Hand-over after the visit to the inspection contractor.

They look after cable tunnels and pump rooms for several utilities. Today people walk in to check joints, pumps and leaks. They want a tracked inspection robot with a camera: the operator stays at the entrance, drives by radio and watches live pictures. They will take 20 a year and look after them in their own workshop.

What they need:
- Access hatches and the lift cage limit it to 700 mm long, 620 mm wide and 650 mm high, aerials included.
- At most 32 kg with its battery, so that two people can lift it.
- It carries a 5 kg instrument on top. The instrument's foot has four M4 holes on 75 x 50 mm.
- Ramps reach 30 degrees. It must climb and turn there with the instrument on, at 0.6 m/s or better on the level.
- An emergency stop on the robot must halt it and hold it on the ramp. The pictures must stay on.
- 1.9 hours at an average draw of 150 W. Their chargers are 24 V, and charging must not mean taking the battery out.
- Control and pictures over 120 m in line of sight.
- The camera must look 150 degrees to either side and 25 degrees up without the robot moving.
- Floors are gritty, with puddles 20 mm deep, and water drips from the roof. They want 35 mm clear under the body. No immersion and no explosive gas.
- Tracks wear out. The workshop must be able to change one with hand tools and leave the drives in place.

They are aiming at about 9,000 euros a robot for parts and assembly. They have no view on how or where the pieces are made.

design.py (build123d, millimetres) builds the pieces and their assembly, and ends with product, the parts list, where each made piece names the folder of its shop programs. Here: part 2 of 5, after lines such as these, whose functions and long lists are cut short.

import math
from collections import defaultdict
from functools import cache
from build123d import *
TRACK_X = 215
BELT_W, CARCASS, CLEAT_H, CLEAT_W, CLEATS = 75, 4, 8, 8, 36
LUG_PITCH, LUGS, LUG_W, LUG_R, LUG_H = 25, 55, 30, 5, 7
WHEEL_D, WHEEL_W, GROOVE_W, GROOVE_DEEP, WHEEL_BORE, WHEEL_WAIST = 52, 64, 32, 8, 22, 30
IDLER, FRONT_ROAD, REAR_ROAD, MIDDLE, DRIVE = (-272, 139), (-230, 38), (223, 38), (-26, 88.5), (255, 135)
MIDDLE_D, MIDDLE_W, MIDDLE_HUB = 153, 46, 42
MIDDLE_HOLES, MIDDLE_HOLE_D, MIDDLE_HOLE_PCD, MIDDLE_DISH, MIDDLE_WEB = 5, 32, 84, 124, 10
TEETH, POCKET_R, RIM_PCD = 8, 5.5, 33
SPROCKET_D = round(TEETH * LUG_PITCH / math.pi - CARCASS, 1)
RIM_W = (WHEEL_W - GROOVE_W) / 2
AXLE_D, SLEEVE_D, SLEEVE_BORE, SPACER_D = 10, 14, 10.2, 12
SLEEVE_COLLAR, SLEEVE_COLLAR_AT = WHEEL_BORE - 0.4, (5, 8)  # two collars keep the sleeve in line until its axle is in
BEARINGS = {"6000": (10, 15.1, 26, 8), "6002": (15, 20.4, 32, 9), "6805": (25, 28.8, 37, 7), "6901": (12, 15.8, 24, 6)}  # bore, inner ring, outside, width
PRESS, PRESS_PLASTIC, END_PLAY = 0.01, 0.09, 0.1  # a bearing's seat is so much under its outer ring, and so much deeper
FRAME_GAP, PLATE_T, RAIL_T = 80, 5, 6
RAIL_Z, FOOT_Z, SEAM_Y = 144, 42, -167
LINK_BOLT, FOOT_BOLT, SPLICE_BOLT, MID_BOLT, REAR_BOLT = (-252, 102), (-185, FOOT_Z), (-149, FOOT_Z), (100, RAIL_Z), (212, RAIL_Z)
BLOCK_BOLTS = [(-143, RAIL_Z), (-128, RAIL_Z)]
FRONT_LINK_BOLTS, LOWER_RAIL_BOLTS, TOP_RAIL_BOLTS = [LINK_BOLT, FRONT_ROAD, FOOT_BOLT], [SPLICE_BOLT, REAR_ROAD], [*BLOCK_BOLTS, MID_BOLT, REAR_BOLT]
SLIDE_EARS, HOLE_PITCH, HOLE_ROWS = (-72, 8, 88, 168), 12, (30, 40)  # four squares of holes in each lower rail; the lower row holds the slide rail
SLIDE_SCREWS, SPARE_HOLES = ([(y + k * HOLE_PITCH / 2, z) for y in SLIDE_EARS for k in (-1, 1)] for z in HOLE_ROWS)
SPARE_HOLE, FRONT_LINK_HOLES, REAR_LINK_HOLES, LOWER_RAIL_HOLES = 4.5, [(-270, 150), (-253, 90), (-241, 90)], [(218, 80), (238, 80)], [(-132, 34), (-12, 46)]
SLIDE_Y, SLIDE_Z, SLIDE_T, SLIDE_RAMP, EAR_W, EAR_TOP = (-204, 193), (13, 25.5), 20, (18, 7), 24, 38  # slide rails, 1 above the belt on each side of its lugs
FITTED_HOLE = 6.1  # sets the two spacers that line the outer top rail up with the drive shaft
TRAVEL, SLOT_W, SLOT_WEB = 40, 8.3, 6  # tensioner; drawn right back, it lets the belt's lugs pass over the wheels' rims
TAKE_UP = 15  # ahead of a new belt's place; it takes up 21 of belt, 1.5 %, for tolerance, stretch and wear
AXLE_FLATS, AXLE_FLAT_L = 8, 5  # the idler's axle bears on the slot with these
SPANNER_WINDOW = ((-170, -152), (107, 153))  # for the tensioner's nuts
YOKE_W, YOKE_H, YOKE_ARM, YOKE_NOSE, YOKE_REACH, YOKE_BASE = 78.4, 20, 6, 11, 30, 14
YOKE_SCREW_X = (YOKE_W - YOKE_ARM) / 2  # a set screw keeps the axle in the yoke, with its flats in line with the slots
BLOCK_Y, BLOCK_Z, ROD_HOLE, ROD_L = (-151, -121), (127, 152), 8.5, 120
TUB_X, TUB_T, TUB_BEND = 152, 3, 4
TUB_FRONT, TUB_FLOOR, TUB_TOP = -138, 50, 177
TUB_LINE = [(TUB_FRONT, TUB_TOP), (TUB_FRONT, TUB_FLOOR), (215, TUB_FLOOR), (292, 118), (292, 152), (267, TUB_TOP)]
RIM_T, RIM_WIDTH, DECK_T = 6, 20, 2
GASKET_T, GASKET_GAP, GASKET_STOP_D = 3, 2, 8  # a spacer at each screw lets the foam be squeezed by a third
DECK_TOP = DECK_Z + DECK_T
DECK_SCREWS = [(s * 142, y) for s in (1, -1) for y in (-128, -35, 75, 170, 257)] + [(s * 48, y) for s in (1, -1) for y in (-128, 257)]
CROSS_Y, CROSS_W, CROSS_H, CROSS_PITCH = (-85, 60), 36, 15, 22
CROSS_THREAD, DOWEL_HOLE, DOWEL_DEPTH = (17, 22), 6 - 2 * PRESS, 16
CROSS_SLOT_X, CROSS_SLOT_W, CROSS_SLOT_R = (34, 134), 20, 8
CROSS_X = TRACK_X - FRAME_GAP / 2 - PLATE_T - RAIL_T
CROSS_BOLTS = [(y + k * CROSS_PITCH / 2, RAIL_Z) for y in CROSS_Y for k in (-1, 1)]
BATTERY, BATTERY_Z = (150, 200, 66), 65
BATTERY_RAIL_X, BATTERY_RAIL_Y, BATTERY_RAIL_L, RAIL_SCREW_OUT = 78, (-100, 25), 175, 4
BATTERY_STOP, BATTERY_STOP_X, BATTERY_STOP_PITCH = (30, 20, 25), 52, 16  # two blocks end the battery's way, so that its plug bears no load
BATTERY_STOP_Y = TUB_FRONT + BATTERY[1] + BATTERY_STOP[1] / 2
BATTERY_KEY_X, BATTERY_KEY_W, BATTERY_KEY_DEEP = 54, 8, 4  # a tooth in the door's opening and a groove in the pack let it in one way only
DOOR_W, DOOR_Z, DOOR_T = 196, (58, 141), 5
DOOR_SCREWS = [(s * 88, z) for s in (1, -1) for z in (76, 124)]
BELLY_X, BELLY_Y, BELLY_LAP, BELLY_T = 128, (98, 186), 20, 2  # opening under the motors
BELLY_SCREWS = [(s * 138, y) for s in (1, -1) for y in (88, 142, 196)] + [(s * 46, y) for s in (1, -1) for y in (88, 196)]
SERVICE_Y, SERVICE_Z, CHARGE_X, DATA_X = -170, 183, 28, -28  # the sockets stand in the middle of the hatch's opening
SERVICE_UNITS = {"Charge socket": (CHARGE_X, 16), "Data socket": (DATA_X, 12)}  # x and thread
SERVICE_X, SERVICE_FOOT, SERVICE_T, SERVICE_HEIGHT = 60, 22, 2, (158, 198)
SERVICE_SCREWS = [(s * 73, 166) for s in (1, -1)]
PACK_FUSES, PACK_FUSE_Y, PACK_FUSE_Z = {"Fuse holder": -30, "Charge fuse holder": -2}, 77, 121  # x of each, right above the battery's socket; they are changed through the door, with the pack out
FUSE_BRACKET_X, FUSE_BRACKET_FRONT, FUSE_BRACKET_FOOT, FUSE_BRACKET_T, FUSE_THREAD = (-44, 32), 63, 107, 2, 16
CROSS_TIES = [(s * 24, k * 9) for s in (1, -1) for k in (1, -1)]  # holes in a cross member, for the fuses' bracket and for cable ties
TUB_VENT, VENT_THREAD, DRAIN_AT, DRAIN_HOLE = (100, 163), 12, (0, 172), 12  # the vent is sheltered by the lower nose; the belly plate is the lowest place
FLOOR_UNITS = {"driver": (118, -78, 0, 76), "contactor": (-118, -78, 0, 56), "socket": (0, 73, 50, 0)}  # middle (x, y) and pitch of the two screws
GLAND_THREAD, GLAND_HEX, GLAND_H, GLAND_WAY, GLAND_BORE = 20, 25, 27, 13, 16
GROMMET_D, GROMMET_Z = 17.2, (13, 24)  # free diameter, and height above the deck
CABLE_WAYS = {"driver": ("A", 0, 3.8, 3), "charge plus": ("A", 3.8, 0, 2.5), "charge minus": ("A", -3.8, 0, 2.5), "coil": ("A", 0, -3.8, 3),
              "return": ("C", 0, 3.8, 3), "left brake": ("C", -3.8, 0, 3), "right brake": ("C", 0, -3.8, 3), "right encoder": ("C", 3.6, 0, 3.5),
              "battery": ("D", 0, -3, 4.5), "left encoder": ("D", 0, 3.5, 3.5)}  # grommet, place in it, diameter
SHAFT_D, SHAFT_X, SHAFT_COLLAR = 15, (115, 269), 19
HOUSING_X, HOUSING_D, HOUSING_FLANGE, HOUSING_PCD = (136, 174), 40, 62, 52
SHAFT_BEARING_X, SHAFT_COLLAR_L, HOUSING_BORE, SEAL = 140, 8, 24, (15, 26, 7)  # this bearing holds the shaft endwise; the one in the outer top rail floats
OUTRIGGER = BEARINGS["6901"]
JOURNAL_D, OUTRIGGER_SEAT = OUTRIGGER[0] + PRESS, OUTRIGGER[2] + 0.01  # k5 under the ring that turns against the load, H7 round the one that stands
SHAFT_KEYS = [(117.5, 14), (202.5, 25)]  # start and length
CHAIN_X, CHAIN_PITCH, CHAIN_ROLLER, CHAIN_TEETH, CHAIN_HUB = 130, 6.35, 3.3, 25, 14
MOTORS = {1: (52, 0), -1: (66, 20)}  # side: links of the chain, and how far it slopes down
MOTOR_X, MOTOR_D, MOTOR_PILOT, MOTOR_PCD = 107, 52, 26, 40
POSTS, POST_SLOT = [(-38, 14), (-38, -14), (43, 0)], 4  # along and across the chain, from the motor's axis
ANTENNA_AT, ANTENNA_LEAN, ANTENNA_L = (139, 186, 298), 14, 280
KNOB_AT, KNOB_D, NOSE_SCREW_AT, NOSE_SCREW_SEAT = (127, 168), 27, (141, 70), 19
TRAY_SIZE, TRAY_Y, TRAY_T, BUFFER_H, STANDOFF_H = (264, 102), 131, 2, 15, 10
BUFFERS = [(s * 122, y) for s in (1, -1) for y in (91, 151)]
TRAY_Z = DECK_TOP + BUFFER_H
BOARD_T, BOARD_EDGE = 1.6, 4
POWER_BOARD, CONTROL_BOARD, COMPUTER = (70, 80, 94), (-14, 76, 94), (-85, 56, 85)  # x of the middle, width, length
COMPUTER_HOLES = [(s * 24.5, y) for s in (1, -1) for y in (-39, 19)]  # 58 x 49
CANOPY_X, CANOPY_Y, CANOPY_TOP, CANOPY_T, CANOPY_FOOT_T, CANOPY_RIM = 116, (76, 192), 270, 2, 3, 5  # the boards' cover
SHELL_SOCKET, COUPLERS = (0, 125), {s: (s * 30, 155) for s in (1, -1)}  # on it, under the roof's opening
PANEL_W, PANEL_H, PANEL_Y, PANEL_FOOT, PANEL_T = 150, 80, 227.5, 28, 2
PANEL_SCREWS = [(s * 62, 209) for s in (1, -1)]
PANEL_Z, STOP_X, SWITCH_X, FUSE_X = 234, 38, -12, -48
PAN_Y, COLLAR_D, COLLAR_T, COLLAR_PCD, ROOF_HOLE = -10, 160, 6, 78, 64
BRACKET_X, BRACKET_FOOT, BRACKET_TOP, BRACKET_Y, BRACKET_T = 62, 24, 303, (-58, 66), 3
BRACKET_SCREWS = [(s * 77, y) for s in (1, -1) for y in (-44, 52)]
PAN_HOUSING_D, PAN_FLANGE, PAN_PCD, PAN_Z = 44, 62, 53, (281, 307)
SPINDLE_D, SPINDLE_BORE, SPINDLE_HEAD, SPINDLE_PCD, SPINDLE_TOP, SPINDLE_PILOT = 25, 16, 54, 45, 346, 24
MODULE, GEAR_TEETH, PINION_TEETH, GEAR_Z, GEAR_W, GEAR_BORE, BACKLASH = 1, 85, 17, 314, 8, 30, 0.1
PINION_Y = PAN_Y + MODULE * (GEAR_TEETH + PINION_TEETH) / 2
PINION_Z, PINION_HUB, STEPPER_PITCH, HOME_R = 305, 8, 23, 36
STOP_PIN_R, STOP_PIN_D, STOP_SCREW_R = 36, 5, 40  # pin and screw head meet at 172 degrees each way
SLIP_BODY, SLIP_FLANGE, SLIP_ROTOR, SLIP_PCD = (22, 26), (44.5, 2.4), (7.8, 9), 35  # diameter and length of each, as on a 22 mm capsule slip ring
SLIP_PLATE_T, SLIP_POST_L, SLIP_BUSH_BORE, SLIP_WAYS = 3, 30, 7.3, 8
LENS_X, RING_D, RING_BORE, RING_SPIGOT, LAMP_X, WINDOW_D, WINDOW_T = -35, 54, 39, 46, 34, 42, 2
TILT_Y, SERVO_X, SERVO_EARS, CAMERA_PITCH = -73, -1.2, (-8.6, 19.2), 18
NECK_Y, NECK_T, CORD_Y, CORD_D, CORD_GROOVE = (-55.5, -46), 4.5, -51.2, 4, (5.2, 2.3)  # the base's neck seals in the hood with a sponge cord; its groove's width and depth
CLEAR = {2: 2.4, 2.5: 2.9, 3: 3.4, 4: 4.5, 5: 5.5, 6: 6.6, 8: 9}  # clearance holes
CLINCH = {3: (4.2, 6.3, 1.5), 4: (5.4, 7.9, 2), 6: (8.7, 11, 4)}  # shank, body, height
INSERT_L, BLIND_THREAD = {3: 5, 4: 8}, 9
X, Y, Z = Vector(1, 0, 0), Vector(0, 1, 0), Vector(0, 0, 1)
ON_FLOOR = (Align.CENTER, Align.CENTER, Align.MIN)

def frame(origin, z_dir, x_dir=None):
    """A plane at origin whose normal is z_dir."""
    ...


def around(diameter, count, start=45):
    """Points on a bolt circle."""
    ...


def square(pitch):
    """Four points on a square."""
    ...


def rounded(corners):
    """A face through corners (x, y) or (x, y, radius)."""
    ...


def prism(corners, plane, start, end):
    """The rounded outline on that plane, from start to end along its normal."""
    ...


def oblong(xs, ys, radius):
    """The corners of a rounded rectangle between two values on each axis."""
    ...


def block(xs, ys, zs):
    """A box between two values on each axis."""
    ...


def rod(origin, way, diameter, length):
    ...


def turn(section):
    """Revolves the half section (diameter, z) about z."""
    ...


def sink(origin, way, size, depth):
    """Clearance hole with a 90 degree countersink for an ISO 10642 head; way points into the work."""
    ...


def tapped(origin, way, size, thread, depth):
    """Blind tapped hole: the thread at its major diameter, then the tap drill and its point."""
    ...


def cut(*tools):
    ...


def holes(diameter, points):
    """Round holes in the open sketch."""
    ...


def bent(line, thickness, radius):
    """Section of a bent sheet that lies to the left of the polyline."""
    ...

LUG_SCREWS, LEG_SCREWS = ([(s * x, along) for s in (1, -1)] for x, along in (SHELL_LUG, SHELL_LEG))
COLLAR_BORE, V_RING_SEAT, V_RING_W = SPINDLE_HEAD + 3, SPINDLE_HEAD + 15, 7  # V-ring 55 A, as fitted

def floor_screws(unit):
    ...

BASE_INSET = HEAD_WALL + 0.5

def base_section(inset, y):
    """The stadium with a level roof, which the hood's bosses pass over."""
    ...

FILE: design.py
def make_window():
    with BuildPart() as window:
        Cylinder(WINDOW_D / 2, WINDOW_T, align=ON_FLOOR)
    return window.part


SPLINE_AT, SPLINE_HOLE, SPLINE_L = (22.5, 0, 0), 4.7, 2.5  # drilled; the teeth of the servo's spline cut into it


def make_camera_cradle():
    """Origin on the tilt axis, in the middle of the lens"""
    with BuildPart() as cradle:
        add(block((-13, 13), (13, 16), (-12, 12)))
        add(block((-20.5, 22.5), (13, 16), (-6, 6)))
        for start, end in ((-20.5, -15.5), (17.5, 22.5)):
            add(prism([(-6, -6, 5.5), (16, -6), (16, 6), (-6, 6, 5.5)], Plane.YZ, start, end))
        cut(rod((-21, 0, 0), X, 4.4, 6), rod((17, 0, 0), X, CLEAR[2], 6))
        cut(frame(SPLINE_AT, -X).location * turn([(0, 0), (SPLINE_HOLE, 0), (SPLINE_HOLE, SPLINE_L), (0, SPLINE_L + 0.3 * SPLINE_HOLE)]))
        cut(rod((0, 12, 0), Y, 10, 5), *[rod((x, 12, z), Y, CLEAR[2.5], 5) for x, z in square(CAMERA_PITCH)])
    return cradle.part


# ================================================================ track frames, drawn with x along the robot and y up
def plate(corners, thickness, plain=(), sunk=(), hand=1, more=(), cut_outs=()):
    """A cut plate with M6 clearance holes; the sunk ones are countersunk from above (hand 1) or from below (-1)."""
    with BuildPart() as part:
        with BuildSketch():
            add(rounded(corners))
            holes(CLEAR[6], [*plain, *sunk])
            for diameter, points in more:
                holes(diameter, points)
            for cut_out in cut_outs:
                add(cut_out, mode=Mode.SUBTRACT)
        extrude(amount=thickness)
        if sunk:
            cut(*[sink((*p, thickness if hand > 0 else 0), -Z * hand, 6, thickness) for p in sunk])
    return part.part


CROSS_HOLES = [(CLEAR[8], CROSS_BOLTS), (6, [(y, RAIL_Z) for y in CROSS_Y])]
SLOT_Y = (IDLER[0] - AXLE_D / 2 - TAKE_UP, IDLER[0] + AXLE_D / 2 + TRAVEL)
LINK_EYE, PLATE_EYE = ([(y, 160, 17), (y, 122, 16), (-270, 122, 3)] for y in (-289, SLOT_Y[0] - SLOT_WEB))  # round ends at the idler
TOP_RAIL = [(-152, 129, 4), (226, 127, 20), (246, 112, 16), (276, 118, 18), (276, 160, 20), (-152, 160, 4)]


def make_frame_plate():
    corners = [*PLATE_EYE, (-261, 90, 6), (-241, 90, 6), (-238, 117, 6), (-62, 68, 20), (0, 68, 20), (24, 128, 12), (112, 128, 6), (112, 160, 6)]
    slot = rounded(oblong(SLOT_Y, (IDLER[1] - SLOT_W / 2, IDLER[1] + SLOT_W / 2), 1.5))
    return plate(corners, PLATE_T, [LINK_BOLT, MIDDLE, MID_BOLT, *BLOCK_BOLTS], more=CROSS_HOLES, cut_outs=[slot, rounded(oblong(*SPANNER_WINDOW, 4))])


def make_rear_link():
    corners = [(196, 20, 8), (244, 20, 16), (256, 113, 3), (236, 116, 6), (229, 136, 10), (229, 156, 5), (199, 156, 8), (199, 128, 6), (210, 122, 4)]
    return plate(corners, PLATE_T, [REAR_ROAD, REAR_BOLT], more=[(SPARE_HOLE, REAR_LINK_HOLES)])


def make_splice_plate():
    return plate([(-241, 26, 10), (-136, 26, 6), (-136, 58, 6), (-241, 58, 10)], PLATE_T, [FRONT_ROAD, FOOT_BOLT, SPLICE_BOLT])


def front_link(hand):
    corners = [*LINK_EYE, (-241, 22, 12), (SEAM_Y - 0.5, 22, 1.5), (SEAM_Y - 0.5, 62, 1.5), (-220, 62, 4), (-242, 122, 10), (-242, 160, 14)]
    return plate(corners, RAIL_T, sunk=FRONT_LINK_BOLTS, hand=hand, more=[(SPARE_HOLE, FRONT_LINK_HOLES)])


def lower_rail(hand):
    corners = [(SEAM_Y + 0.5, 21, 1.5), (244, 17, 16), (244, 58, 10), (60, 60, 5), (56, 112, 18), (-74, 112, 18), (-78, 62, 5), (SEAM_Y + 0.5, 62, 1.5)]
    with BuildPart() as rail:
        add(plate(corners, RAIL_T, [MIDDLE], LOWER_RAIL_BOLTS, hand, [(SPARE_HOLE, SPARE_HOLES + LOWER_RAIL_HOLES)]))
        cut(*[sink((*p, RAIL_T if hand > 0 else 0), -Z * hand, 4, RAIL_T) for p in SLIDE_SCREWS])
    return rail.part


def outer_top_rail(hand):
    """It slides on over the bearing, which stays on the shaft at a belt change."""
    lead_in = turn([(0, 0), (OUTRIGGER_SEAT + 1, 0), (OUTRIGGER_SEAT, 0.5), (0, 0.5)])
    with BuildPart() as rail:
        add(plate(TOP_RAIL, RAIL_T, sunk=TOP_RAIL_BOLTS, hand=hand, more=[(OUTRIGGER_SEAT, [DRIVE])]))
        cut(frame((*DRIVE, 0 if hand > 0 else RAIL_T), Z * hand).location * lead_in)
    return rail.part


def make_inner_top_rail():
    """Its eye sits on the bearing housing."""
    corners = [(-152, 129, 4), (216, 127, 10), (240, 104, 22), (281, 112, 24), (281, 162, 25), (226, 162, 30), (210, 160, 30), (-152, 160, 4)]
    return plate(corners, RAIL_T, BLOCK_BOLTS, more=[*CROSS_HOLES, (FITTED_HOLE, [MID_BOLT, REAR_BOLT]), (HOUSING_D + 0.3, [DRIVE])])


def make_front_link_a():
    return front_link(1)


def make_front_link_b():
    return front_link(-1)


def make_lower_rail_a():
    return lower_rail(1)


def make_lower_rail_b():
    return lower_rail(-1)


def make_left_top_rail():
    return outer_top_rail(1)


def make_right_top_rail():
    return outer_top_rail(-1)


def make_axle_cap():
    return plate([(-30, -27, 12), (30, -27, 12), (30, 17, 12), (-30, 17, 12)], RAIL_T, sunk=[(0, 0)])


def slide_rail_outline():
    (front, rear), (sole, top), (run, rise), w = SLIDE_Y, SLIDE_Z, SLIDE_RAMP, EAR_W / 2
    ears = [corner for y in SLIDE_EARS[::-1] for corner in ((y + w, top, 8.5), (y + w, EAR_TOP, 3), (y - w, EAR_TOP, 3), (y - w, top, 8.5))]
    return [(front, top, 1), (front, sole + rise, 2), (front + run, sole, 20), (rear - run, sole, 20), (rear, sole + rise, 2), (rear, top, 1), *ears]


def make_slide_rail():
    """Bears the belt between the wheels when it crosses an edge, and keeps its lugs off the spacers"""
    return flat(slide_rail_outline(), SLIDE_T, 4, SLIDE_SCREWS)


def belt_line(grow):
    """The belt's course round sprocket, idler and road wheels, grow outside its running face."""
    wheels = [(Vector(c), d / 2 + grow) for c, d in ((DRIVE, SPROCKET_D), (IDLER, WHEEL_D), (FRONT_ROAD, WHEEL_D), (REAR_ROAD, WHEEL_D))]
    normals = []
    for (a, ra), (b, rb) in zip(wheels, wheels[1:] + wheels[:1]):
        normals.append((b - a).normalized().rotate(Axis.Z, -math.degrees(math.acos((ra - rb) / (b - a).length))))
    edges = []
    for k, (c, r) in enumerate(wheels):
        (b, rb), before, after = wheels[(k + 1) % 4], normals[k - 1], normals[k]
        edges.append(Edge.make_three_point_arc(c + before * r, c + (before + after).normalized() * r, c + after * r))
        edges.append(Edge.make_line(c + after * r, b + after * rb))
    return edges


def along_belt(count, shift=0):
    """Evenly spaced places on the cord line, x pointing outward; the first lies straight behind the sprocket's axis."""
    edges = belt_line(CARCASS / 2)
    total = sum(e.length for e in edges)
    start = edges[0].radius * math.radians((edges[0] @ 0 - Vector(DRIVE)).get_angle(X))
    for k in range(count):
        s = (start + shift + k * total / count) % total
        for edge in edges:
            if s <= edge.length:
                yield Plane(edge @ (s / edge.length), (edge % (s / edge.length)).cross(Z), Z).location
                break
            s -= edge.length


def make_belt():
    cord = CARCASS / 2
    cleat = rounded([(0.5, -CLEAT_W / 2 - 1), (cord + CLEAT_H, -CLEAT_W / 2 + 1.5), (cord + CLEAT_H, CLEAT_W / 2 - 1.5), (0.5, CLEAT_W / 2 + 1)])
    lug = rounded([(0, -LUG_R), (0, LUG_R), (-cord - LUG_H, LUG_R, LUG_R - 0.2), (-cord - LUG_H, -LUG_R, LUG_R - 0.2)])
    with BuildPart() as belt:
        with BuildSketch():
            add(Face(Wire(belt_line(CARCASS)), [Wire(belt_line(0))]))
            add([place * cleat for place in along_belt(CLEATS, 4)])
        extrude(amount=BELT_W / 2, both=True)
        with BuildSketch():
            add([place * lug for place in along_belt(LUGS)])
        extrude(amount=LUG_W / 2, both=True)
    return belt.part


def make_antenna():
    with BuildPart() as antenna:
        add(turn([(6.35, 0), (13, 0), (13, 14), (11, 16), (9, 50), (7.5, 74), (3, 78), (2.6, ANTENNA_L - 10), (4.5, ANTENNA_L - 9), (4.5, ANTENNA_L - 1), (3, ANTENNA_L), (0, ANTENNA_L), (0, 8), (6.35, 8)]))
    return antenna.part


def make_knob():
    with BuildPart() as knob:
        with BuildSketch(Plane.XY.offset(7)):
            Circle(KNOB_D / 2)
            with PolarLocations(KNOB_D / 2 + 2.4, 6):
                Circle(4.8, mode=Mode.SUBTRACT)
        extrude(amount=9)
        fillet(knob.edges().filter_by(Axis.Z), 1.5)
        fillet(knob.edges().group_by(Axis.Z)[-1], 1.2)
        add(turn([(0, -50), (5, -50), (6, -49.5), (6, 0), (13, 0), (15, 7), (0, 7)]))
    return knob.part


# ================================================================ wheels and tensioners
def tube_section(bore, outside, length, edge=0.3):
    return [(bore, 0), (outside - 2 * edge, 0), (outside, edge), (outside, length - edge), (outside - 2 * edge, length), (bore, length)]


def turned(section):
    with BuildPart() as part:
        add(turn(section))
    return part.part


def both_ends(half, length):
    """A section that is the same from both ends, from its half: outside first, then the bore."""
    outside, bore = half
    back = lambda points: [(d, length - z) for d, z in points[::-1]]
    return outside + back(outside) + back(bore)[::-1] + bore[::-1]


SEAT_D, SEAT_L = BEARINGS["6000"][2:]
WHEEL_SEAT, MIDDLE_SEAT = ([(SEAT_D + 1, 0), (SEAT_D - press, 0.5), (SEAT_D - press, SEAT_L + END_PLAY), (WHEEL_BORE, SEAT_L + END_PLAY)] for press in (PRESS, PRESS_PLASTIC))
WHEEL_OUTSIDE = [(WHEEL_D - 2, 0), (WHEEL_D, 1), (WHEEL_D, RIM_W), (WHEEL_WAIST, RIM_W)]
MIDDLE_STEP, DISH_DEEP = (WHEEL_W - MIDDLE_W) / 2, (WHEEL_W - MIDDLE_WEB) / 2
MIDDLE_OUTSIDE = [(MIDDLE_HUB - 2, 0), (MIDDLE_HUB, 1), (MIDDLE_HUB, MIDDLE_STEP), (MIDDLE_D - 2, MIDDLE_STEP), (MIDDLE_D, MIDDLE_STEP + 1), (MIDDLE_D, RIM_W), (MIDDLE_D - 2 * GROOVE_DEEP, RIM_W)]
COLLAR_L, SLEEVE_L, IDLER_AXLE_L, AXLE_FIT = (FRAME_GAP - WHEEL_W) / 2, WHEEL_W - 2 * SEAT_L, FRAME_GAP + 2 * PLATE_T - 1, 0.02
END_THREAD, END_DEPTH = 17, 21  # M6 in the ends of spacers and axles
POST_L, POST_THREAD, POST_DEPTH = TUB_X - TUB_T - MOTOR_X - PLATE_T, 11, 14.5
PAD_D, PAD_L = 30, CROSS_X - TUB_X
SLEEVE_SECTION = both_ends(([(SLEEVE_D - 0.6, 0), (SLEEVE_D, 0.3), (SLEEVE_D, SLEEVE_COLLAR_AT[0]), (SLEEVE_COLLAR, SLEEVE_COLLAR_AT[0]), (SLEEVE_COLLAR, SLEEVE_COLLAR_AT[1]), (SLEEVE_D, SLEEVE_COLLAR_AT[1])],
                            [(SLEEVE_BORE + 0.8, 0), (SLEEVE_BORE, 0.4)]), SLEEVE_L)


def make_wheel():
    return turned(both_ends((WHEEL_OUTSIDE, WHEEL_SEAT), WHEEL_W))


def make_middle_wheel():
    with BuildPart() as wheel:
        add(turn(both_ends((MIDDLE_OUTSIDE, MIDDLE_SEAT), WHEEL_W)))
        cut(*[turn([(MIDDLE_HUB, z), (MIDDLE_DISH, z), (MIDDLE_DISH, z + DISH_DEEP), (MIDDLE_HUB, z + DISH_DEEP)]) for z in (0, WHEEL_W - DISH_DEEP)])
        with PolarLocations(MIDDLE_HOLE_PCD / 2, MIDDLE_HOLES):
            Hole(MIDDLE_HOLE_D / 2)
    return wheel.part


def post(diameter, length, size, thread, depth):
    """A round bar, tapped at both ends."""
    with BuildPart() as part:
        add(turn(tube_section(0, diameter, length, 0.5)))
        cut(tapped((0, 0, 0), Z, size, thread, depth), tapped((0, 0, length), -Z, size, thread, depth))
    return part.part


def make_frame_spacer():
    return post(SPACER_D, FRAME_GAP, 6, END_THREAD, END_DEPTH)


def make_wheel_axle():
    return post(AXLE_D - AXLE_FIT, FRAME_GAP, 6, END_THREAD, END_DEPTH)


def make_motor_post():
    return post(SPACER_D, POST_L, 5, POST_THREAD, POST_DEPTH)


def make_idler_axle():
    with BuildPart() as axle:
        add(turn(tube_section(0, AXLE_D - AXLE_FIT, IDLER_AXLE_L, 0.5)))
        cut(*[block((-AXLE_D, AXLE_D), (s * AXLE_FLATS / 2, s * AXLE_D), (z, z + AXLE_FLAT_L)) for s in (1, -1) for z in (0, IDLER_AXLE_L - AXLE_FLAT_L)])
    return axle.part


def make_axle_collar():
    return turned(tube_section(SLEEVE_BORE, SLEEVE_D, COLLAR_L))


def make_bearing_sleeve():
    return turned(SLEEVE_SECTION)


def make_frame_pad():
    return turned(tube_section(CLEAR[6], PAD_D, PAD_L, 0.5))


def yoke_outline():
    w, inner, back = YOKE_W / 2, YOKE_W / 2 - YOKE_ARM, YOKE_REACH + YOKE_BASE
    half = [(inner, YOKE_REACH, 4.5), (inner, -YOKE_NOSE, 1), (w, -YOKE_NOSE, 1), (w, back, 6)]
    return half + [(-x, y, r) for x, y, r in half[::-1]]


def make_yoke():
    """Origin on the idler's axis."""
    with BuildPart() as yoke:
        add(prism(yoke_outline(), Plane.XY, -YOKE_H / 2, YOKE_H / 2))
        cut(rod((-YOKE_W, 0, 0), X, AXLE_D, 2 * YOKE_W), rod((0, 0, 0), Y, 8, 60), rod((YOKE_SCREW_X, 0, 0), Z, 3, YOKE_H))
    return yoke.part


def make_thrust_block():
    with BuildPart() as part:
        add(block((-FRAME_GAP / 2, FRAME_GAP / 2), BLOCK_Y, BLOCK_Z))
        cut(rod((0, BLOCK_Y[0], IDLER[1]), Y, ROD_HOLE, 40))
        cut(*[tapped((s * FRAME_GAP / 2, y, z), -X * s, 6, END_THREAD, END_DEPTH) for s in (1, -1) for y, z in BLOCK_BOLTS])
    return part.part


# ================================================================ drives
KEY_W, KEY_SUNK, KEY_TOP = 5, 3, 9.8  # DIN 6885 on a 15 shaft
OUTRIGGER_X = TRACK_X + FRAME_GAP / 2 + PLATE_T
JOURNAL_X, JOURNAL_GROOVE, TIP_D = (OUTRIGGER_X, OUTRIGGER_X + OUTRIGGER[3]), 11.5, 11.9  # DIN 471; the tip leads the bearing on
CLIP_X, CLIP_GROOVE = (TRACK_X - WHEEL_W / 2 - 1.1, TRACK_X + WHEEL_W / 2), (14.3, 1.1)  # DIN 471
POCKET_AT, DISC_D = SPROCKET_D / 2 - LUG_H + LUG_R, SPROCKET_D - 0.6
RIM_SECTION = [(SHAFT_D + 1, 0), (SPROCKET_D - 2, 0), (SPROCKET_D, 1), (SPROCKET_D, RIM_W - 1), (SPROCKET_D - 2, RIM_W), (SHAFT_D + 1, RIM_W), (SHAFT_D, RIM_W - 0.5), (SHAFT_D, 0.5)]
RIM_HOLES, DISC_THREAD = around(RIM_PCD, 4), (10.5, 13)
SHAFT_BEARING = BEARINGS["6002"]
COLLAR_X = (SHAFT_BEARING_X + SHAFT_BEARING[3], SHAFT_BEARING_X + SHAFT_BEARING[3] + SHAFT_COLLAR_L)
SHAFT_FIT, SHAFT_SEAT = 0.02, SHAFT_D + PRESS  # sprockets slide on, the 6002 bearing is pressed on
SEAT_X, INNER_CLIP_X = (SHAFT_BEARING_X, HOUSING_X[1] + 2), SHAFT_BEARING_X - CLIP_GROOVE[1]


def keyway(length):
    return block((0, KEY_TOP), (-KEY_W / 2, KEY_W / 2), (0, length))


def make_sprocket_disc():
    """Eight pockets take the belt's lugs."""
    with BuildPart() as disc:
        with BuildSketch():
            Circle(DISC_D / 2)
            with PolarLocations(POCKET_AT + 5, TEETH):
                SlotCenterToCenter(10, 2 * POCKET_R, mode=Mode.SUBTRACT)
        extrude(amount=GROOVE_W)
        fillet([e for e in disc.edges().filter_by(Axis.Z) if math.hypot(e.center().X, e.center().Y) > DISC_D / 2 - 0.01], 1)
        cut(rod((0, 0, 0), Z, SHAFT_D, GROOVE_W), keyway(GROOVE_W))
        cut(*[tapped((x, y, z), way, 4, *DISC_THREAD) for x, y in RIM_HOLES for z, way in ((0, Z), (GROOVE_W, -Z))])
    return disc.part


def make_sprocket_rim():
    with BuildPart() as rim:
        add(turn(RIM_SECTION))
        cut(keyway(RIM_W), *[sink((x, y, RIM_W), -Z, 4, RIM_W) for x, y in RIM_HOLES])
    return rim.part


def key_shape(width, length, height):
    return prism([(0, -width / 2, width / 2 - 0.01), (length, -width / 2, width / 2 - 0.01), (length, width / 2, width / 2 - 0.01), (0, width / 2, width / 2 - 0.01)], Plane.XY, 0, height)


def key_seat(start, shaft=SHAFT_D, sunk=KEY_SUNK):
    """Where a key lies on a shaft along z, on its +x side."""
    return Plane((shaft / 2 - sunk, 0, start), Z, X).location


def make_drive_shaft():
    """z is the distance from the robot's middle."""
    (a, b), d = SHAFT_X, SHAFT_D - SHAFT_FIT
    (shoulder_x, clip_x), tip_x = JOURNAL_X, JOURNAL_X[1] + CLIP_GROOVE[1]
    journal = [(d, shoulder_x - 0.4), (d - 0.8, shoulder_x), (JOURNAL_D, shoulder_x), (JOURNAL_D, clip_x), (JOURNAL_GROOVE, clip_x), (JOURNAL_GROOVE, tip_x), (TIP_D, tip_x), (TIP_D, b - 0.5), (TIP_D - 1, b)]
    grooves = [p for x in CLIP_X for p in ((d, x), (CLIP_GROOVE[0], x), (CLIP_GROOVE[0], x + CLIP_GROOVE[1]), (d, x + CLIP_GROOVE[1]))]
    with BuildPart() as shaft:
        add(turn([(0, a), (d - 2, a), (d, a + 1), (d, INNER_CLIP_X), (CLIP_GROOVE[0], INNER_CLIP_X), (CLIP_GROOVE[0], SEAT_X[0]), (SHAFT_SEAT, SEAT_X[0]), (SHAFT_SEAT, COLLAR_X[0]),
                  (SHAFT_COLLAR, COLLAR_X[0]), (SHAFT_COLLAR, COLLAR_X[1]), (SHAFT_SEAT, COLLAR_X[1]), (SHAFT_SEAT, SEAT_X[1]), (d, SEAT_X[1] + 1), *grooves, *journal, (0, b)]))
        cut(*[key_seat(start) * key_shape(KEY_W, length, 6) for start, length in SHAFT_KEYS])
    return shaft.part


FLANGE_X = (TUB_X - TUB_T - 10, TUB_X - TUB_T)
HOUSING_STEP, HOUSING_RELIEF, HOUSING_GROOVE, SEAL_X = COLLAR_X[0], 28, (33.7, 1.3), HOUSING_X[1] - SEAL[2]  # DIN 472


def make_bearing_housing():
    (a, b), seat, clip = HOUSING_X, SHAFT_BEARING[2] - PRESS, SHAFT_BEARING_X
    with BuildPart() as housing:
        add(turn([(seat + 1, a), (HOUSING_D, a), (HOUSING_D, FLANGE_X[0]), (HOUSING_FLANGE, FLANGE_X[0]), (HOUSING_FLANGE, FLANGE_X[1]), (HOUSING_D, FLANGE_X[1]), (HOUSING_D, b - 1), (HOUSING_D - 2, b),
                  (SEAL[1] + 1, b), (SEAL[1], b - 0.8), (SEAL[1], SEAL_X), (HOUSING_BORE, SEAL_X), (HOUSING_BORE, HOUSING_STEP + 1), (HOUSING_RELIEF, HOUSING_STEP + 1), (HOUSING_RELIEF, HOUSING_STEP),
                  (seat, HOUSING_STEP), (seat, clip), (HOUSING_GROOVE[0], clip), (HOUSING_GROOVE[0], clip - HOUSING_GROOVE[1]), (seat, clip - HOUSING_GROOVE[1]), (seat, a + 0.5)]))
        cut(*[rod((x, y, FLANGE_X[0]), Z, 5, 10) for x, y in around(HOUSING_PCD, 4)])
    return housing.part


def chain_centres(side):
    return (MOTORS[side][0] - CHAIN_TEETH) * CHAIN_PITCH / 2


def motor_plane(side, x):
    """On the motor's axis: z outward, x toward the drive shaft."""
    way = Y.rotate(Axis.X, MOTORS[side][1])
    return Plane(Vector(side * x, *DRIVE) - way * chain_centres(side), way, X * side)


def make_motor_plate():
    with BuildPart() as part:
        add(prism([(-46, 20, 8), (-46, -20, 8), (4, -31, 28), (51, -6, 7), (51, 6, 7), (4, 31, 28)], Plane.XY, 0, PLATE_T))
        cut(rod((0, 0, 0), Z, MOTOR_PILOT + 0.3, PLATE_T), *[rod((x, y, 0), Z, CLEAR[5], PLATE_T) for x, y in POSTS + around(MOTOR_PCD, 4)])
    return part.part


# ================================================================ tub
DOOR_OPENING = (BATTERY[0] / 2 + 3, BATTERY_Z - 1, BATTERY_Z + BATTERY[2] + 2)
RAIL_SCREWS = [(s * (BATTERY_RAIL_X + RAIL_SCREW_OUT), y) for s in (1, -1) for y in BATTERY_RAIL_Y]
BATTERY_STOP_SCREWS = [(s * BATTERY_STOP_X + k * BATTERY_STOP_PITCH / 2, BATTERY_STOP_Y) for s in (1, -1) for k in (1, -1)]
FLOOR_SCREWS = [p for unit in FLOOR_UNITS for p in floor_screws(unit)]
FRONT_NUTS = {4: DOOR_SCREWS + SERVICE_SCREWS + LEG_SCREWS + [(s * NOSE_SCREW_AT[0], NOSE_SCREW_AT[1]) for s in (1, -1)], 6: [(s * KNOB_AT[0], KNOB_AT[1]) for s in (1, -1)]}
FLOOR_TOP = TUB_FLOOR + TUB_T


def belly_outline(grow):
    return oblong((-BELLY_X - grow, BELLY_X + grow), (BELLY_Y[0] - grow, BELLY_Y[1] + grow), 8)


def make_tub_pan():
    w, low, high = DOOR_OPENING
    a, b, tip = BATTERY_KEY_X - BATTERY_KEY_W / 2, BATTERY_KEY_X + BATTERY_KEY_W / 2, BATTERY_Z + BATTERY[2] - BATTERY_KEY_DEEP
    with BuildPart() as pan:
        add(prism(bent(TUB_LINE, TUB_T, TUB_BEND), Plane.YZ, TUB_T - TUB_X, TUB_X - TUB_T))
        cut(prism([(w, low, 2), (w, high, 2), (b, high, 1), (b, tip, 1), (a, tip, 1), (a, high, 1), (-w, high, 2), (-w, low, 2)], Plane.XZ, -TUB_FRONT - 5, -TUB_FRONT + 1))
        cut(*[rod((x, TUB_FRONT, z), Y, CLINCH[size][0], TUB_T) for size, points in FRONT_NUTS.items() for x, z in points])
        cut(rod((TUB_VENT[0], TUB_FRONT, TUB_VENT[1]), Y, VENT_THREAD + 0.3, TUB_T))
        cut(*[rod((x, y, TUB_FLOOR), Z, CLEAR[4], TUB_T) for x, y in RAIL_SCREWS + BATTERY_STOP_SCREWS + FLOOR_SCREWS])
        cut(prism(belly_outline(0), Plane.XY, TUB_FLOOR - 1, FLOOR_TOP + 1), *[rod((x, y, TUB_FLOOR), Z, CLINCH[4][0], TUB_T) for x, y in BELLY_SCREWS])
    return pan.part


def tub_side(side):
    with BuildPart() as wall:
        with BuildSketch():
            add(rounded([TUB_LINE[0], *[(*p, TUB_BEND + TUB_T) for p in TUB_LINE[1:-1]], TUB_LINE[-1]]))
            holes(HOUSING_D + 0.6, [DRIVE])
            holes(CLEAR[5], [(y + DRIVE[0], z + DRIVE[1]) for y, z in around(HOUSING_PCD, 4)])
            holes(CLEAR[6], [MIDDLE])
            with Locations([(y, RAIL_Z) for y in CROSS_Y]):
                Rectangle(CROSS_W + 0.4, CROSS_H + 0.4, mode=Mode.SUBTRACT)
            with Locations([tuple(motor_plane(side, 0).from_local_coords(p))[1:] for p in POSTS]):  # slots that tension the chain
                SlotCenterToCenter(POST_SLOT, CLEAR[5], rotation=MOTORS[side][1], mode=Mode.SUBTRACT)
        extrude(amount=TUB_T)
    return wall.part


def make_left_tub_side():
    return tub_side(1)


def make_right_tub_side():
    return tub_side(-1)


def rim_outline(inset, radius):
    x, front, rear = TUB_X - inset, TUB_FRONT + inset, TUB_LINE[-1][0] - inset
    return [(x, front, radius), (x, rear, radius), (-x, rear, radius), (-x, front, radius)]

def flat(outline, thickness, hole, screws, *windows):
    with BuildPart() as part:
        with BuildSketch():
            add(rounded(outline))
            for window in windows:
                add(rounded(window), mode=Mode.SUBTRACT)
            holes(hole, screws)
        extrude(amount=thickness)
    return part.part


def gasket(outline, screws, *windows):
    """At its free thickness; its holes take the spacers."""
    return flat(outline, GASKET_T, GASKET_STOP_D + 0.4, screws, *windows)


def make_tub_rim():
    return flat(rim_outline(0, 2), RIM_T, 4, DECK_SCREWS, rim_outline(RIM_WIDTH, 8))


def make_deck_gasket():
    return gasket(rim_outline(0, 2), DECK_SCREWS, rim_outline(RIM_WIDTH, 8))


def make_belly_plate():
    with BuildPart() as belly:
        add(flat(belly_outline(BELLY_LAP), BELLY_T, CLEAR[4], BELLY_SCREWS))
        cut(rod((*DRAIN_AT, 0), Z, DRAIN_HOLE, BELLY_T))
    return belly.part


def make_belly_gasket():
    return gasket(belly_outline(BELLY_LAP), BELLY_SCREWS, belly_outline(0))


def make_cross_member():
    with BuildPart() as bar:
        Box(2 * CROSS_X, CROSS_W, CROSS_H)
        with Locations(CROSS_TIES):
            Hole(CLEAR[4] / 2)
        for s in (1, -1):
            cut(prism(oblong([s * x for x in CROSS_SLOT_X], (-CROSS_SLOT_W / 2, CROSS_SLOT_W / 2), CROSS_SLOT_R), Plane.XY, -CROSS_H, CROSS_H))
            cut(*[tapped((s * CROSS_X, k * CROSS_PITCH / 2, 0), -X * s, 8, *CROSS_THREAD) for k in (1, -1)])
            cut(frame((s * CROSS_X, 0, 0), -X * s).location * turn([(0, 0), (DOWEL_HOLE, 0), (DOWEL_HOLE, DOWEL_DEPTH - 0.5), (5.8, DOWEL_DEPTH - 0.5), (5.8, DOWEL_DEPTH), (0, DOWEL_DEPTH + 1.7)]))
    return bar.part


LEDGE_H = BATTERY_Z - FLOOR_TOP
BATTERY_RAIL = [(-10, 0), (10, 0), (10, LEDGE_H + 12), (BATTERY[0] / 2 + 0.5 - BATTERY_RAIL_X, LEDGE_H + 12), (BATTERY[0] / 2 + 0.5 - BATTERY_RAIL_X, LEDGE_H), (-10, LEDGE_H)]
RAIL_PITCH, RAIL_THREAD = BATTERY_RAIL_Y[1] - BATTERY_RAIL_Y[0], (10.5, 13)


def make_battery_rail():
    with BuildPart() as rail:
        add(prism(BATTERY_RAIL, Plane.XZ, -BATTERY_RAIL_L / 2, BATTERY_RAIL_L / 2))
        cut(*[tapped((RAIL_SCREW_OUT, k * RAIL_PITCH / 2, 0), Z, 4, *RAIL_THREAD) for k in (1, -1)])
    return rail.part


def make_battery_stop():
    with BuildPart() as stop:
        Box(*BATTERY_STOP, align=ON_FLOOR)
        cut(*[tapped((k * BATTERY_STOP_PITCH / 2, 0, 0), Z, 4, *RAIL_THREAD) for k in (1, -1)])
    return stop.part


FUSE_FLANGE_Z = RAIL_Z - CROSS_H / 2 - FUSE_BRACKET_T
FUSE_BRACKET_LINE = [(FUSE_BRACKET_FRONT, FUSE_FLANGE_Z), (PACK_FUSE_Y, FUSE_FLANGE_Z), (PACK_FUSE_Y, FUSE_BRACKET_FOOT)]
FUSE_BRACKET_SCREWS = [(x, CROSS_Y[1] + y) for x, y in CROSS_TIES if y > 0]


def make_fuse_bracket():
    """Hangs under the rear cross member."""
    with BuildPart() as bracket:
        add(prism(bent(FUSE_BRACKET_LINE, FUSE_BRACKET_T, FUSE_BRACKET_T), Plane.YZ, *FUSE_BRACKET_X))
        cut(*[rod((x, y, FUSE_FLANGE_Z), Z, CLINCH[4][0], FUSE_BRACKET_T) for x, y in FUSE_BRACKET_SCREWS])
        cut(*[rod((x, PACK_FUSE_Y, PACK_FUSE_Z), Y, FUSE_THREAD + 0.3, FUSE_BRACKET_T) for x in PACK_FUSES.values()])
    return bracket.part


SERVICE_LINE = [(SERVICE_X + SERVICE_FOOT, TUB_FRONT), (SERVICE_X, TUB_FRONT), (SERVICE_X, SERVICE_Y + SERVICE_T),
                (-SERVICE_X, SERVICE_Y + SERVICE_T), (-SERVICE_X, TUB_FRONT), (-SERVICE_X - SERVICE_FOOT, TUB_FRONT)]


def make_socket_bracket():
    with BuildPart() as bracket:
        add(prism(bent(SERVICE_LINE, SERVICE_T, SERVICE_T), Plane.XY, *SERVICE_HEIGHT))
        cut(*[rod((x, TUB_FRONT, z), -Y, CLEAR[4], SERVICE_T) for x, z in SERVICE_SCREWS])
        cut(*[rod((x, SERVICE_Y, SERVICE_Z), Y, d + 0.3, SERVICE_T) for x, d in SERVICE_UNITS.values()])
    return bracket.part


DOOR_OUTLINE = oblong((-DOOR_W / 2, DOOR_W / 2), DOOR_Z, 6)


def make_battery_door():
    return flat(DOOR_OUTLINE, DOOR_T, CLEAR[4], DOOR_SCREWS)


def make_door_gasket():
    """The bar between its two windows presses the battery home."""
    w, low, high = DOOR_OPENING
    return gasket(DOOR_OUTLINE, DOOR_SCREWS, *[oblong((s * 10, s * w), (low, high), 3) for s in (1, -1)])


PAD_T, PAD_AHEAD = 5, 8  # hard guides, 0.5 above the pack


def make_battery_pad():
    with BuildPart() as pad:
        add(prism(oblong((-25, 25), (-10, 10), 3), Plane.XY, 0, PAD_T))
    return pad.part


# ================================================================ electronics carriers
def board_holes(board):
    _, w, length = board
    return [(s * (w / 2 - BOARD_EDGE), k * (length / 2 - BOARD_EDGE)) for s in (1, -1) for k in (1, -1)]


def board(size):
    with BuildPart() as part:
        with BuildSketch():
            RectangleRounded(size[1], size[2], 2)
            holes(3.2, board_holes(size))
        extrude(amount=BOARD_T)
    return part.part


def make_power_board():
    return board(POWER_BOARD)


def make_control_board():
    return board(CONTROL_BOARD)


STANDOFFS = {3: [(b[0] + x, TRAY_Y + y) for b in (POWER_BOARD, CONTROL_BOARD) for x, y in board_holes(b)], 2.5: [(COMPUTER[0] + x, TRAY_Y + y) for x, y in COMPUTER_HOLES]}


def make_electronics_tray():
    with BuildPart() as tray:
        with BuildSketch():
            with Locations((0, TRAY_Y)):
                RectangleRounded(*TRAY_SIZE, 5)
            holes(CLEAR[4], BUFFERS)
            holes(4.2, STANDOFFS[3] + STANDOFFS[2.5])
        extrude(amount=TRAY_T)
    return tray.part


def make_board_cover():
    """Keeps what drips through the grilles off the boards: its rims lead the water to the sides, and air passes under it from end to end."""
    (front, rear), foot, w = CANOPY_Y, TRAY_Z + TRAY_T, CANOPY_X
    with BuildPart() as cover:
        add(prism([(w, foot), (w, CANOPY_TOP, 5), (-w, CANOPY_TOP, 5), (-w, foot)], Plane.XZ, -rear, -front))
        add(prism(oblong((-TRAY_SIZE[0] / 2, TRAY_SIZE[0] / 2), (TRAY_Y - TRAY_SIZE[1] / 2, TRAY_Y + TRAY_SIZE[1] / 2), 5), Plane.XY, foot, foot + CANOPY_FOOT_T))
        add([block((-w, w), (y, y + CANOPY_T), (CANOPY_TOP - CANOPY_RIM, CANOPY_TOP + CANOPY_RIM)) for y in (front, rear - CANOPY_T)])
        cut(prism([(w - CANOPY_T, foot), (w - CANOPY_T, CANOPY_TOP - CANOPY_T, 3), (CANOPY_T - w, CANOPY_TOP - CANOPY_T, 3), (CANOPY_T - w, foot)], Plane.XZ, -rear, -front))
        cut(*[rod((x, y, foot), Z, CLEAR[4], CANOPY_FOOT_T) for x, y in BUFFERS])
        cut(rod((*SHELL_SOCKET, CANOPY_TOP), -Z, 8.3, CANOPY_T), *[rod((x, y, CANOPY_TOP), -Z, 6.6, CANOPY_T) for x, y in COUPLERS.values()])
    return cover.part


PANEL_LINE = [(PANEL_Y - PANEL_FOOT, DECK_TOP), (PANEL_Y, DECK_TOP), (PANEL_Y, DECK_TOP + PANEL_H)]
PANEL_UNITS = {"Stop button": (STOP_X, 22), "Main switch": (SWITCH_X, 19), "Board fuse holder": (FUSE_X, FUSE_THREAD)}


def make_rear_panel():
    with BuildPart() as panel:
        add(prism(bent(PANEL_LINE, PANEL_T, PANEL_T), Plane.YZ, -PANEL_W / 2, PANEL_W / 2))
        cut(*[rod((x, y, DECK_TOP), Z, CLEAR[4], PANEL_T) for x, y in PANEL_SCREWS])
        cut(*[rod((x, PANEL_Y, PANEL_Z), -Y, d + 0.3, PANEL_T) for x, d in PANEL_UNITS.values()])
    return panel.part


# ================================================================ pan unit
BRACKET_LINE = [(-BRACKET_X - BRACKET_FOOT, DECK_TOP), (BRACKET_T - BRACKET_X, DECK_TOP), (BRACKET_T - BRACKET_X, BRACKET_TOP - BRACKET_T),
                (BRACKET_X - BRACKET_T, BRACKET_TOP - BRACKET_T), (BRACKET_X - BRACKET_T, DECK_TOP), (BRACKET_X + BRACKET_FOOT, DECK_TOP)]
PAN_SCREWS = [(x, y + PAN_Y) for x, y in around(PAN_PCD, 4)]
STEPPER_SCREWS, STEPPER_HOLE = [(x, y + PINION_Y) for x, y in square(STEPPER_PITCH)], 3.1
HOME_SCREW, STOP_SCREW = (HOME_R + 10, PAN_Y), (0, PAN_Y - STOP_SCREW_R)
PAN_BEARING = BEARINGS["6805"]
PAN_SLEEVE_L = PAN_Z[1] - PAN_Z[0] - 2 * PAN_BEARING[3]
PAN_CLIP = (23.9, 1.3)  # DIN 471


def make_roof_bracket():
    with BuildPart() as bracket:
        add(prism(bent(BRACKET_LINE, BRACKET_T, TUB_BEND), Plane.XZ, -BRACKET_Y[1], -BRACKET_Y[0]))
        cut(*[rod((x, y, DECK_TOP), Z, CLEAR[4], BRACKET_T) for x, y in BRACKET_SCREWS])
        top = [(PAN_HOUSING_D + 0.3, [(0, PAN_Y)]), (22.6, [(0, PINION_Y)]), (3, PAN_SCREWS + [HOME_SCREW]), (STEPPER_HOLE, STEPPER_SCREWS), (CLEAR[5], [STOP_SCREW])]  # the stepper can be shifted to set the mesh
        cut(*[rod((x, y, BRACKET_TOP), -Z, d, BRACKET_T) for d, points in top for x, y in points])
        cut(prism([(-30, 205, 12), (38, 205, 12), (38, 275, 12), (-30, 275, 12)], Plane.YZ, -80, 80))  # way for air and cables
    return bracket.part


def make_pan_housing():
    (low, high), seat, width = PAN_Z, PAN_BEARING[2] - PRESS, PAN_BEARING[3] + END_PLAY
    with BuildPart() as housing:
        add(turn([(seat + 1, low), (PAN_HOUSING_D - 1, low), (PAN_HOUSING_D, low + 0.5), (PAN_HOUSING_D, BRACKET_TOP), (PAN_FLANGE, BRACKET_TOP), (PAN_FLANGE, high), (seat + 1, high), (seat, high - 0.5),
                  (seat, high - width), (seat - 3, high - width), (seat - 3, low + width), (seat, low + width), (seat, low + 0.5)]))
        cut(*[rod((x, y, BRACKET_TOP), Z, CLEAR[3], 5) for x, y in around(PAN_PCD, 4)])
    return housing.part


SPINDLE_FIT, SPINDLE_NECK, SPINDLE_THREAD, GEAR_TOP = 0.02, 28.5, (7.5, 10), GEAR_Z + GEAR_W
GEAR_SCREWS, MAGNET_HOLE = around(42, 4, 0), 6.1


def make_pan_spindle():
    d, low, pilot = SPINDLE_D - SPINDLE_FIT, PAN_Z[0], GEAR_BORE - 0.04
    with BuildPart() as spindle:
        add(turn([(SPINDLE_BORE + 2, low - 5), (d - 1, low - 5), (d, low - 4.5), (d, low - PAN_CLIP[1]), (PAN_CLIP[0], low - PAN_CLIP[1]), (PAN_CLIP[0], low), (d, low), (d, PAN_Z[1]), (SPINDLE_NECK, PAN_Z[1]),
                  (SPINDLE_NECK, GEAR_Z - 1.5), (pilot, GEAR_Z - 0.5), (pilot, GEAR_TOP), (SPINDLE_HEAD, GEAR_TOP), (SPINDLE_HEAD, SPINDLE_TOP - 0.5), (SPINDLE_HEAD - 1, SPINDLE_TOP), (SPINDLE_PILOT, SPINDLE_TOP),
                  (SPINDLE_PILOT, SPINDLE_TOP + 2.5), (SPINDLE_PILOT - 1, SPINDLE_TOP + 3), (SPINDLE_BORE + 2, SPINDLE_TOP + 3), (SPINDLE_BORE, SPINDLE_TOP + 2), (SPINDLE_BORE, low - 4)]))
        cut(*[tapped((x, y, SPINDLE_TOP), -Z, 3, *SPINDLE_THREAD) for x, y in around(SPINDLE_PCD, 4)], *[tapped((x, y, GEAR_TOP), Z, 3, *SPINDLE_THREAD) for x, y in GEAR_SCREWS])
    return spindle.part


SLIP_SCREWS = around(SLIP_PCD, 3, 90)


def make_slip_ring_plate():
    with BuildPart() as part:
        with BuildSketch():
            Circle(PAN_FLANGE / 2)
            holes(SLIP_BODY[0] + 0.5, [(0, 0)])
            holes(3, SLIP_SCREWS)
            holes(CLEAR[3], around(PAN_PCD, 4))
        extrude(amount=SLIP_PLATE_T)
    return part.part


def make_pan_sleeve():
    return turned(tube_section(SPINDLE_D + 0.2, SPINDLE_NECK, PAN_SLEEVE_L))


def gear_outline(teeth):
    """Involute teeth of 20 degrees; the first points along +x."""
    pitch, angle = MODULE * teeth / 2, math.radians(20)
    base, root, tip = pitch * math.cos(angle), pitch - 1.25 * MODULE, pitch + MODULE
    involute = lambda a: math.tan(a) - a
    half = lambda r: (math.pi * MODULE / 2 - BACKLASH) / (2 * pitch) + involute(angle) - involute(math.acos(min(base / r, 1)))
    polar = lambda r, a: Vector(r * math.cos(a), r * math.sin(a))
    start = max(base, root)
    radii = [start, (start + tip) / 2, tip]
    edges = []
    for k in range(teeth):
        a, step = 2 * math.pi * k / teeth, 2 * math.pi / teeth
        up, down = [polar(r, a - half(r)) for r in radii], [polar(r, a + half(r)) for r in radii[::-1]]
        edges += [Edge.make_three_point_arc(*up), Edge.make_line(up[-1], down[0]), Edge.make_three_point_arc(*down)]
        gap = [down[-1], polar(root, a + half(start)), polar(root, a + step - half(start)), polar(start, a + step - half(start))]
        edges += [Edge.make_line(p, q) for p, q in zip(gap, gap[1:]) if (q - p).length > 1e-6]
    return Face(Wire(edges))


def make_pan_gear():
    with BuildPart() as gear:
        extrude(gear_outline(GEAR_TEETH), amount=GEAR_W, dir=Z)
        cut(rod((0, 0, 0), Z, GEAR_BORE, GEAR_W), rod((STOP_PIN_R, 0, 0), Z, STOP_PIN_D - 2 * PRESS, GEAR_W), rod((0, -HOME_R, 0), Z, MAGNET_HOLE, GEAR_W))
        cut(*[sink((x, y, 0), Z, 3, GEAR_W) for x, y in GEAR_SCREWS])
    return gear.part


PINION_HUB_D, PINION_W = 14, GEAR_W + 2


def make_pan_pinion():
    with BuildPart() as pinion:
        extrude(Pos(0, 0, PINION_HUB) * gear_outline(PINION_TEETH), amount=PINION_W, dir=Z)
        Cylinder(PINION_HUB_D / 2, PINION_HUB, align=ON_FLOOR)
        cut(rod((0, 0, 0), Z, 5, 30), rod((0, 0, PINION_HUB / 2), X, 3, 10))
    return pinion.part


# ================================================================ bought parts, to their sizes
def hexagon(across, start, end):
    return prism(around(across / math.cos(math.pi / 6), 6, 0), Plane.XY, start, end)


def shank(size, length):
    return [(0, -length), (size * 0.8, -length), (size, size * 0.1 - length)]


CAP_HEADS = {2: (3.8, 1.5), 2.5: (4.5, 2), 3: (5.5, 2.5), 4: (7, 3), 5: (8.5, 4), 6: (10, 5)}  # head and key
BUTTON_HEADS = {2.5: (4.7, 1.5), 3: (5.7, 2), 4: (7.6, 2.5), 5: (9.5, 3), 6: (10.5, 4), 8: (14, 5)}


def make_cap_screw(size, length):
    head, key = CAP_HEADS[size]
    return turned([*shank(size, length), (size, 0), (head, 0), (head, size * 0.9), (head - size * 0.2, size), (0, size)]) - hexagon(key, size * 0.45, size)


def make_button_screw(size, length):
    (head, key), high = BUTTON_HEADS[size], size * 0.55
    return turned([*shank(size, length), (size, 0), (head, 0), (head, high * 0.15), (head * 0.9, high * 0.4), (head * 0.68, high * 0.8), (key * 1.25, high), (0, high)]) - hexagon(key, high * 0.3, high)


def make_countersunk_screw(size, length):
    return turned([*shank(size, length), (size, -0.62 * size), (2.24 * size, 0), (0, 0)]) - hexagon(BUTTON_HEADS[size][1], -0.4 * size, 0)


def make_hexagon_screw(size, length):
    return turned([*shank(size, length), (size, 0), (0, 0)]) + hexagon(1.6 * size, 0, 0.7 * size)


def make_set_screw(size, length):
    return turned([*shank(size, length), (size, 0), (0, 0)]) - hexagon(size / 2, -0.4 * length, 0)


def make_tapping_screw():
    return turned([(0, -9.5), (0.6, -9.5), (2.2, -7.7), (2.2, 0), (4.2, 0), (4.2, 1), (2.8, 1.8), (0, 1.8)])


def make_nut(size, across, height):
    with BuildPart() as nut:
        add(hexagon(across, 0, height))
        Hole(size / 2)
    return nut.part


def make_lock_nut(size, across, height):
    return make_nut(size, across, height) + turn([(size, height), (0.94 * across, height), (0.8 * across, height + 0.3 * size), (size, height + 0.3 * size)])


def make_ring(bore, outside, width):
    return turned([(bore, 0), (outside, 0), (outside, width), (bore, width)])


def make_inner_ring(code):
    bore, outside, _, width = BEARINGS[code]
    return turned([(bore + 0.6, 0), (outside, 0), (outside, width), (bore + 0.6, width), (bore, width - 0.3), (bore, 0.3)])


def make_outer_ring(code):
    return turned(tube_section(BEARINGS[code][1] + 0.6, *BEARINGS[code][2:]))


def make_circlip(bore, outside, width):
    return make_ring(bore, outside, width) - block((-1.5, 1.5), (0, outside), (0, width))


def make_pin(diameter, length):
    return turned(tube_section(0, diameter, length, diameter / 10))


def make_clinch_nut(size):
    shank_d, body, height = CLINCH[size]
    return turned([(size, -0.9), (shank_d, -0.9), (shank_d, 0), (body, 0), (body, height), (size, height)])


def make_blind_nut():
    """An M4 clinch nut with a closed end."""
    shank_d, body, height = CLINCH[4]
    return turned([(4, -0.9), (shank_d, -0.9), (shank_d, 0), (body, 0), (body, height), (5.2, height), (5.2, 11), (0, 11), (0, BLIND_THREAD), (4, BLIND_THREAD)])


def make_hexagon_post():
    with BuildPart() as part:
        add(hexagon(5.5, 0, SLIP_POST_L))
        cut(rod((0, 0, 0), Z, 3, 8), rod((0, 0, SLIP_POST_L), -Z, 3, 8))
    return part.part


def make_insert(size):
    return turned([(size, 0), (size + 1, 0), (size + 1, -INSERT_L[size]), (size, -INSERT_L[size])])


def make_push_rod():
    return turned([*shank(8, ROD_L), (8, 0), (0, 0)])


def make_key(width, length):
    with BuildPart() as key:
        add(key_shape(width, length, width))
    return key.part


def make_shaft_seal():
    bore, outside, width = SEAL
    return turned([(bore, 1.5), (bore + 2, 0.5), (bore + 4, 1.5), (bore + 4, width - 2), (outside - 3, width - 2), (outside - 3, 0), (outside, 0), (outside, width), (bore + 2, width)])


def make_v_ring():
    """Stretched onto the spindle from a free bore of 49; only 2 of that stretch is drawn"""
    d, bore = SPINDLE_HEAD, SPINDLE_HEAD - 2
    return turned([(bore, 1.5), (d, 1.5), (d + 9, 0), (d + 10, 0), (d + 10, 0.5), (d + 4, 2), (d + 10, 2.4), (d + 8, V_RING_W), (bore, V_RING_W)])


GLAND_TAIL, GLAND_NECK, GLAND_NUT_H = 8, (6.5, 19), 6


def make_gland():
    """z = 0 is the deck; the sealing ring under the hexagon is drawn as part of it"""
    (neck, top), seat = GLAND_NECK, GROMMET_Z[0]
    with BuildPart() as gland:
        add([turn([(0, -GLAND_TAIL), (GLAND_THREAD, -GLAND_TAIL), (GLAND_THREAD, 0), (GLAND_HEX, 0), (GLAND_HEX, 1), (GLAND_THREAD, 1), (GLAND_THREAD, top), (0, top)]), hexagon(GLAND_HEX, 1, neck)])
        cut(rod((0, 0, -GLAND_TAIL), Z, GLAND_WAY, GLAND_TAIL + seat), rod((0, 0, seat), Z, GLAND_BORE, top))
    return gland.part


def make_dome_nut():
    foot, waist = GLAND_NECK[0] + 1.5, GLAND_NECK[1] + 1
    with BuildPart() as nut:
        add([hexagon(GLAND_HEX, foot, waist), turn([(0, waist), (GLAND_HEX - 1, waist), (GLAND_HEX - 3, GLAND_H - 2), (GLAND_BORE, GLAND_H), (0, GLAND_H)])])
        cut(*[rod((0, 0, 0), Z, d, z) for d, z in ((GLAND_THREAD, waist), (GLAND_BORE, GROMMET_Z[1]), (GLAND_WAY, GLAND_H))])
    return nut.part


def make_grommet(letter):
    """At its free size, with one closed hole for each cable; gland and dome nut squeeze it onto them. The plugs' housings go on after the cables are through."""
    low, high = GROMMET_Z
    with BuildPart() as grommet:
        add(turn(tube_section(0, GROMMET_D, high - low, 1)))
        cut(*[rod((x, y, 0), Z, d, high - low) for at, x, y, d in CABLE_WAYS.values() if at == letter])
    return grommet.part


VENT_TAIL, VENT_NUT_H = 10, 5


def make_vent():
    """Air and vapour pass its membrane, water doesn't; z = 0 is the wall's outside."""
    with BuildPart() as vent:
        add([rod((0, 0, 0), -Z, VENT_THREAD, VENT_TAIL), hexagon(17, 0, 4), rod((0, 0, 4), Z, 16, 2.5)])
        cut(rod((0, 0, 2), -Z, 6, VENT_TAIL + 2))
    return vent.part


def make_blanking_plug(hole, wall):
    """A closed grommet at its free size, its waist 0.8 over the hole; z = 0 is the wall's outside."""
    waist, lip = hole + 0.8, hole + 6
    return turned([(0, 2), (lip - 2, 2), (lip, 0), (waist, 0), (waist, -wall), (hole + 3, -wall), (hole - 1, -wall - 2), (hole - 5, -wall - 2), (hole - 5, 0), (0, 0)])


def make_head_seal():
    """At its free thickness; the hood squeezes it by 30 %."""
    path = base_section(BASE_INSET + CORD_GROOVE[1] - CORD_D / 2, CORD_Y).outer_wire()
    with BuildPart() as seal:
        with BuildSketch(Plane(path @ 0, z_dir=path % 0)):
            Circle(CORD_D / 2)
        sweep(path=path)
    return seal.part
